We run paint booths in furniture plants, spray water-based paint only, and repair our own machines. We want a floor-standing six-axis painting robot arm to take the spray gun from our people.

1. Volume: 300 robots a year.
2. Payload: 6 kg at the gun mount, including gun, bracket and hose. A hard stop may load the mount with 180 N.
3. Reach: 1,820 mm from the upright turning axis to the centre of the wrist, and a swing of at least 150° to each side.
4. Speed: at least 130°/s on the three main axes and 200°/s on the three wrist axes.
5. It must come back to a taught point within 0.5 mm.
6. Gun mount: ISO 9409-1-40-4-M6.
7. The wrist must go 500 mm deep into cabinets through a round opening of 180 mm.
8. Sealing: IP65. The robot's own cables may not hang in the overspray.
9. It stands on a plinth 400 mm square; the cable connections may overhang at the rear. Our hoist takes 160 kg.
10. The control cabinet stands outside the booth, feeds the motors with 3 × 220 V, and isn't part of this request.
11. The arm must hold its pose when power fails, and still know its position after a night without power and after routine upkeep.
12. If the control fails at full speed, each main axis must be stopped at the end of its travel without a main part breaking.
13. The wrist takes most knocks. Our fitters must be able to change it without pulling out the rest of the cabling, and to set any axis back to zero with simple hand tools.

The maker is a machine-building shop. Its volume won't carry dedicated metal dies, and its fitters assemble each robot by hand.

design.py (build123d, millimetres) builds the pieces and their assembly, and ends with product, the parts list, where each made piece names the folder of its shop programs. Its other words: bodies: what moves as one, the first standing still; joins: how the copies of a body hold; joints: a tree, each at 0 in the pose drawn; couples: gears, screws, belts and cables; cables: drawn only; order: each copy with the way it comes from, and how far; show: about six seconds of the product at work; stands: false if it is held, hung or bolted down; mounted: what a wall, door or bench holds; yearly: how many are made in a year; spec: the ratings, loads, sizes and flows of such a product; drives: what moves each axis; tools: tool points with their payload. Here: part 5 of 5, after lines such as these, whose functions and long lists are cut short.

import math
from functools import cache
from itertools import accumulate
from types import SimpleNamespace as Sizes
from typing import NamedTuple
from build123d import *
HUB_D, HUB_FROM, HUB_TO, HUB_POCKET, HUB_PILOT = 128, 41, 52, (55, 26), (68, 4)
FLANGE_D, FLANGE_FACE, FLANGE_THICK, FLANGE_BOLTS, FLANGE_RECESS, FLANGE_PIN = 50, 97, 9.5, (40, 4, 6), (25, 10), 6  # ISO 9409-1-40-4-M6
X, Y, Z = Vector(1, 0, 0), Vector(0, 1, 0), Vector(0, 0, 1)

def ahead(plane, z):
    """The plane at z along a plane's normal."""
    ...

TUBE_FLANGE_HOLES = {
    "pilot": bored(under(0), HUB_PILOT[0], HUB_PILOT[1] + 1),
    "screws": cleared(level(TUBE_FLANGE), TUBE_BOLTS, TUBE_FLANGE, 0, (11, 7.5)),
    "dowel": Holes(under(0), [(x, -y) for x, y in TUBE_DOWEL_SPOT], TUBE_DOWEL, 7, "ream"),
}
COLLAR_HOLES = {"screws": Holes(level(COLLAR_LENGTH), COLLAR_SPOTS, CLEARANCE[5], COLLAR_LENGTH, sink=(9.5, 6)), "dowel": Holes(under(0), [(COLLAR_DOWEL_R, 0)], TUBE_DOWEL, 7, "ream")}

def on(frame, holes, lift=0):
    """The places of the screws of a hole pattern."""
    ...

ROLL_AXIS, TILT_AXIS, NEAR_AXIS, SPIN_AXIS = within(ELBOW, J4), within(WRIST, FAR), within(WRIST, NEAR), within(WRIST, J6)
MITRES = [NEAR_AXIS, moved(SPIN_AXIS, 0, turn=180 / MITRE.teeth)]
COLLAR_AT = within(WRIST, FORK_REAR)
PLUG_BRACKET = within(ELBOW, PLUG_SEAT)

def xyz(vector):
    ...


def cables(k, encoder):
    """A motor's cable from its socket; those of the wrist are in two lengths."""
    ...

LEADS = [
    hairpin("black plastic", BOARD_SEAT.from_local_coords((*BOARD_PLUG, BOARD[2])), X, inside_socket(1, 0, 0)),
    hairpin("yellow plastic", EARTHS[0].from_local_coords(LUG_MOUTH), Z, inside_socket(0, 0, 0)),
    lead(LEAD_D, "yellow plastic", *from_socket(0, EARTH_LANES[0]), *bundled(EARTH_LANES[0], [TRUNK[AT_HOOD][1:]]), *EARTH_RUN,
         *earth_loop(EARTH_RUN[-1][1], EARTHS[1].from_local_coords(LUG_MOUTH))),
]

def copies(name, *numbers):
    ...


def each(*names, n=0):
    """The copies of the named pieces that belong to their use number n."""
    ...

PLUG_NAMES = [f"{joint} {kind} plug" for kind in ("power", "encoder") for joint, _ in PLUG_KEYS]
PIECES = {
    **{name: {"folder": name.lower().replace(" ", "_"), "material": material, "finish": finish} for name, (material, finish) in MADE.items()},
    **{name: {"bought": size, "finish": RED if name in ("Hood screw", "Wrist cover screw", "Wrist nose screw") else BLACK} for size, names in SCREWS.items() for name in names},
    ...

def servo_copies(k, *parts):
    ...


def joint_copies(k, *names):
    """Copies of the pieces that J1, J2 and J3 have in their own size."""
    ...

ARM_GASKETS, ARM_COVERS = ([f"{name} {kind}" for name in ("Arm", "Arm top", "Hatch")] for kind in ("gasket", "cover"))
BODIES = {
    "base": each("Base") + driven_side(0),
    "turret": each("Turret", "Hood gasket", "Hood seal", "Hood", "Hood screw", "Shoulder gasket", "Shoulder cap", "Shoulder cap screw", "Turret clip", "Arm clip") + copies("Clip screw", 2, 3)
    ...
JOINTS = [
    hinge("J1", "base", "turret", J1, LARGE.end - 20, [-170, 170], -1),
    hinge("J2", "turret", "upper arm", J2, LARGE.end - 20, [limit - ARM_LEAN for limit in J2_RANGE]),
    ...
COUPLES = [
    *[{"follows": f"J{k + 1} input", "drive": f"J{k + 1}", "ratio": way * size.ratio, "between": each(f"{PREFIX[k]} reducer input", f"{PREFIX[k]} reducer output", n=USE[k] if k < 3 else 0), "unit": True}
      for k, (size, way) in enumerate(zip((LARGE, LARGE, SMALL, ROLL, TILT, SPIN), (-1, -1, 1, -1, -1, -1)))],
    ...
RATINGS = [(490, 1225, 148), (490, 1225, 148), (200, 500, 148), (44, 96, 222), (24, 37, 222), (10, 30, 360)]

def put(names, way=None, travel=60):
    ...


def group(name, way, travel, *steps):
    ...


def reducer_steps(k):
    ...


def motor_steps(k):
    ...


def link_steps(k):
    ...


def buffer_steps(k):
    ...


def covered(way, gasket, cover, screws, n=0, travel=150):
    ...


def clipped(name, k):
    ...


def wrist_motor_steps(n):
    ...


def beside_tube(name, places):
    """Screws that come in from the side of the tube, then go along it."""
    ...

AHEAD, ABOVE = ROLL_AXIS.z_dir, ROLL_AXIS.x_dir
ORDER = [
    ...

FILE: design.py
    *group("turret", Z, 120, put(each("Turret")), *reducer_steps(0), *reducer_steps(1), *buffer_steps(0), *buffer_steps(1)),
    *link_steps(0), *motor_steps(0), *motor_steps(1),
    *group("upper arm", Y, 80, put(each("Upper arm")), *[put(joint_copies(k, "dowel"), -Y) for k in (1, 2)], put(each("Elbow stop"), -Y), put(each("Stop screw"), -Y, 80), *buffer_steps(2)),
    *link_steps(1),
    *group("elbow", -Y, 120, put(each("Elbow housing")), *reducer_steps(2), *motor_steps(2),
           *group("J4 cartridge", AHEAD, 90, put(each("Nose ring")), put(each("Bearing 6813 inner", "Bearing 6813 outer"), AHEAD), put(each("Roll seal"), AHEAD),
                  put(each("Roll reducer case", "Roll reducer output", "Roll reducer input"), -AHEAD), put(each("Roll case screw"), -AHEAD), put(each("Nose O-ring"), -AHEAD, 90),
                  put(each("Roll reducer pulley"), -AHEAD), put(["Roll pulley screw-2"], ABOVE)),
           put(each("Nose ring screw"), AHEAD), *group("J4 hub", AHEAD, 60, put(each("Roll hub")), put(["Tube dowel-1"], AHEAD)),
           put(each("Roll hub screw"), AHEAD), put(each("Roll sleeve"), AHEAD, 140), put(each("Roll sleeve screw"), AHEAD),
           *group("J4 motor", -AHEAD, 180, put(servo_copies(3)), put(each("Roll motor plate"), AHEAD), put(each("Roll motor screw"), -AHEAD, 110), put(each("Roll motor pulley"), AHEAD), put(each("Roll pulley screw"), ABOVE)),
           {"put": each("Roll belt"), "in_place": "wound"}, put(each("Roll plate screw"), -AHEAD, 160)),
    *link_steps(2),
    *group("tube", AHEAD, 40, put(each("Tube flange")), put(each("Forearm tube"), AHEAD), put(each("Tube collar"), AHEAD)), *beside_tube("Tube screw", on(ahead(ROLL_AXIS, HUB_TO), TUBE_FLANGE_HOLES["screws"])),
    *group("wrist", AHEAD, 40, put(each("Fork")), put(["Tube dowel-2"], -AHEAD), put(["Tilt seal-1"], Y), put(["Tilt seal-2"], -Y), put(each("Head"), AHEAD, 110),
           put(each("Tilt reducer case", "Tilt reducer output", "Tilt reducer input"), Y), put(each("Cheek screw"), Y), put(each("Head screw"), -Y, 100),
           *group("trunnion", -Y, 70, put(each("Trunnion")), put(each("Bearing 698 inner", "Bearing 698 outer"), Y), put(each("Cross shaft"), -Y), put(each("Bearing 698 inner", "Bearing 698 outer", n=1), -Y),
                  put(each("Mitre shim"), Y), put(each("Mitre gear"), Y), put(each("Mitre screw"), NEAR_AXIS.x_dir), put(each("Bearing 6805 inner", "Bearing 6805 outer"), -Y)),
           put(each("Trunnion screw"), -Y), put(each("Bearing cap"), -Y), put(each("Cheek screw", n=1), -Y),
           *group("J6 cartridge", AHEAD, 80, put(each("Wrist nose")), put(each("Bearing 6805 inner", "Bearing 6805 outer", n=1), AHEAD), put(each("Flange seal"), AHEAD),
                  put(each("Spin reducer case", "Spin reducer output", "Spin reducer input"), -AHEAD), put(each("Spin case screw"), -AHEAD), put(each("Tool flange"), AHEAD), put(each("Flange screw"), AHEAD),
                  put(each("Mitre shim", n=1), -AHEAD), put(each("Mitre gear", n=1), -AHEAD), put(each("Mitre screw", n=1), MITRES[1].x_dir)),
           put(each("Wrist nose screw"), AHEAD), put(each("Port plug"), -ABOVE), *wrist_motor_steps(0), *wrist_motor_steps(1), put(each("Wrist grommet"), -AHEAD),
           *[{"put": each(name), "in_place": "wound"} for name in ("Tilt belt", "Spin belt")]),
    *beside_tube("Collar screw", on(COLLAR_AT, COLLAR_HOLES["screws"])),
    *[put(each(name, n=1), Y) for name in ("Earth terminal", "Earth screw")], *[step for k, clip in enumerate(["Base clip-1", "Turret clip-1", *copies("Arm clip", 1, 2, 3)]) for step in clipped(clip, k)],
    {"put": each("Wrist clip"), "path": [xyz(-Y * 2), xyz(ABOVE * 50), xyz(-AHEAD * 80)]}, put(["Clip screw-6"], -Y, 80), *clipped("Elbow clip-1", 6),
    *group("wrist plugs", -Y, 80, put(each("Plug bracket")), put(each(*PLUG_NAMES), -PLUG_BRACKET.x_dir, 40)), put(each("Bracket screw"), -Y, 100),
    put(each("Battery board"), X, 80), put(each("Board screw"), X, 80), put(each("Earth terminal"), X, 80), put(each("Earth screw"), X, 80), put(each("Box gasket"), X),
    *group("sockets", X, 40, put(each("Connector plate")), put(each("Power socket", "Encoder socket"), X), put(each("Socket screw"), X)), put(each("Connector plate screw"), X),
    *covered(-Z, "Floor gasket", "Floor plate", "Floor screw", travel=20), put(each("Hood seal"), X, 20),
    *[{"put": each(name), "path": [xyz(X * 30), xyz(Z * 150)]} for name in ("Hood gasket", "Hood")], put(each("Hood screw"), Z, 150),
    *covered(-Y, "Shoulder gasket", "Shoulder cap", "Shoulder cap screw"), *[put(each(*names), Y, 30) for names in (ARM_GASKETS, ARM_COVERS, ["Arm cover screw"])],
    *covered(-Y, "Elbow gasket", "Elbow cap", "Elbow cap screw"), *covered(-AHEAD, "Lid gasket", "Elbow lid", "Lid screw", travel=30),
    *covered(Y, "Wrist gasket", "Wrist cover", "Wrist cover screw", travel=30), *covered(-Y, "Wrist gasket", "Wrist cover", "Wrist cover screw", 1, 30),
]
# The reducers locate J4, J5 and J6 along their axes, so each support bearing has one ring pressed against a shoulder and one that floats.
# Lip seals, the tube's dowels (m6) and the 698 inner rings (k5) are drawn at their nominal size, without their interference
PRESSED = [("Large sleeve seal-1", "Turret-1"), ("Large sleeve seal-2", "Turret-1"), ("Small sleeve seal-1", "Elbow housing-1"), ("Roll seal-1", "Nose ring-1"), ("Flange seal-1", "Wrist nose-1"),
           ("Tilt seal-1", "Fork-1"), ("Tilt seal-2", "Fork-1"), ("Stop post-1", "Base-1"), ("Bearing 6813 outer-1", "Nose ring-1"), ("Bearing 6805 inner-1", "Trunnion-1"),
           ("Bearing 6805 outer-2", "Wrist nose-1"), *[(f"Bearing 698 inner-{n}", "Cross shaft-1") for n in (1, 2)],
           ("Large dowel-1", "Base-1"), ("Large dowel-2", "Upper arm-1"), ("Small dowel-1", "Upper arm-1"), ("Tube dowel-1", "Roll hub-1"), ("Tube dowel-2", "Fork-1"),
           ("Wrist grommet-1", "Fork-1")]

product = {
    "name": "Six-axis spray-painting robot, 6 kg",
    "yearly": 300,
    "pieces": PIECES,
    "bodies": BODIES,
    # The tube is TIG-welded into its flange and collar, which are then faced and piloted; the hood's foam seal is self-adhesive; the locating 698 is set in retaining compound.
    "joins": [[*pair, "press"] for pair in PRESSED] + [["Forearm tube-1", end, "weld"] for end in ("Tube flange-1", "Tube collar-1")] + [["Hood seal-1", "Turret-1", "glue"]]
    + [["Bearing 698 outer-1", "Trunnion-1", "glue"]] + [[plug, "Plug bracket-1", "snap"] for plug in each(*PLUG_NAMES)],
    "joints": JOINTS,
    "couples": COUPLES,
    "drives": [{"joint": f"J{k + 1}", "by": servo_copies(k, "stator", "rotor"), "rated": rated, "peak": peak, "speed": speed, "brake": True, **({"with": "J5"} if k == 5 else {})} for k, (rated, peak, speed) in enumerate(RATINGS)],
    "tools": [{"on": "Tool flange-1", "at": xyz(ahead(SPIN_AXIS, FLANGE_FACE).origin), "payload_kg": 6}],
    # The cabinet (3.3 kVA) is left out. Its breaker, six drives, brake relays and two-channel stop circuit, which takes the drives' torque off and drops the brakes, end at the two sockets.
    # Rail               source                      volts      amperes, rated / peak     reaches
    # motor J1, J2       drives 1, 2, power socket   3 x 220    8.2 / 21 each             orange cables 10, 4 x 1.5 mm2 and a brake pair; two 16 A poles a phase
    # motor J3           drive 3, power socket       3 x 220    4.2 / 12                  orange cable 8, 4 x 0.75 mm2 and a brake pair
    # motor J4 to J6     drives 4 to 6, power socket 3 x 220    1.5 / 4.5, 1.1 / 3.3      orange cables 6.5, 4 x 0.3 mm2 and a brake pair; J5 and J6 by way of their 600 V power plugs
    # brakes             six relays, power socket    24         0.8, 0.8, 0.4, 3 x 0.3    the brake pair of each orange cable
    # encoders           each drive, encoder socket  5          0.15 each                 green cables 5.5, shielded: supply, data and battery pairs; J5 and J6 by way of their encoder plugs
    # encoder back-up    battery board               3.6        0.0006                    black lead to the encoder socket, then each battery pair
    # earth              power socket                -          -                         yellow leads to the earth screws of base and upper arm; turret, elbow and forearm by their motors' fourth cores
    # All twelve are torsion cables for 360 degrees a metre.
    "cables": [length for k in range(6) for encoder in (0, 1) for length in cables(k, encoder)] + LEADS,
    "order": ORDER,
    "show": [{"move": {"J1": -35, "J2": -40, "J3": 65, "J5": -3, "J4": 90}, "seconds": 1.5},
             {"move": {"J5": 35}, "seconds": 0.4},
             {"move": {"J1": 35, "J5": -35}, "seconds": 1.2},
             {"move": {"J2": -48, "J3": 55}, "seconds": 0.4},
             {"move": {"J1": -35, "J5": 35}, "seconds": 1.2},
             {"move": {"J2": -64, "J3": 50, "J6": 90}, "seconds": 0.5},
             {"move": {"J1": 35, "J5": -35}, "seconds": 1.2},
             {"move": {"J2": -20, "J3": 85, "J4": 0, "J5": -80, "J6": 0, "J1": 0}, "seconds": 1.2},
             {"move": {"J2": 0, "J3": 0, "J5": 0}, "seconds": 1.2}],
    "stands": False,
    "mounted": ["Base-1"],
    # The load is the 6 kg payload at 3 g.
    "spec": {"grams": 140000, "ip": 65, "mates": [["Tool flange-1", "PCD 40"]], "loads": [{"on": "Tool flange-1", "newtons": 180, "way": [0, 0, -1]}]},
}
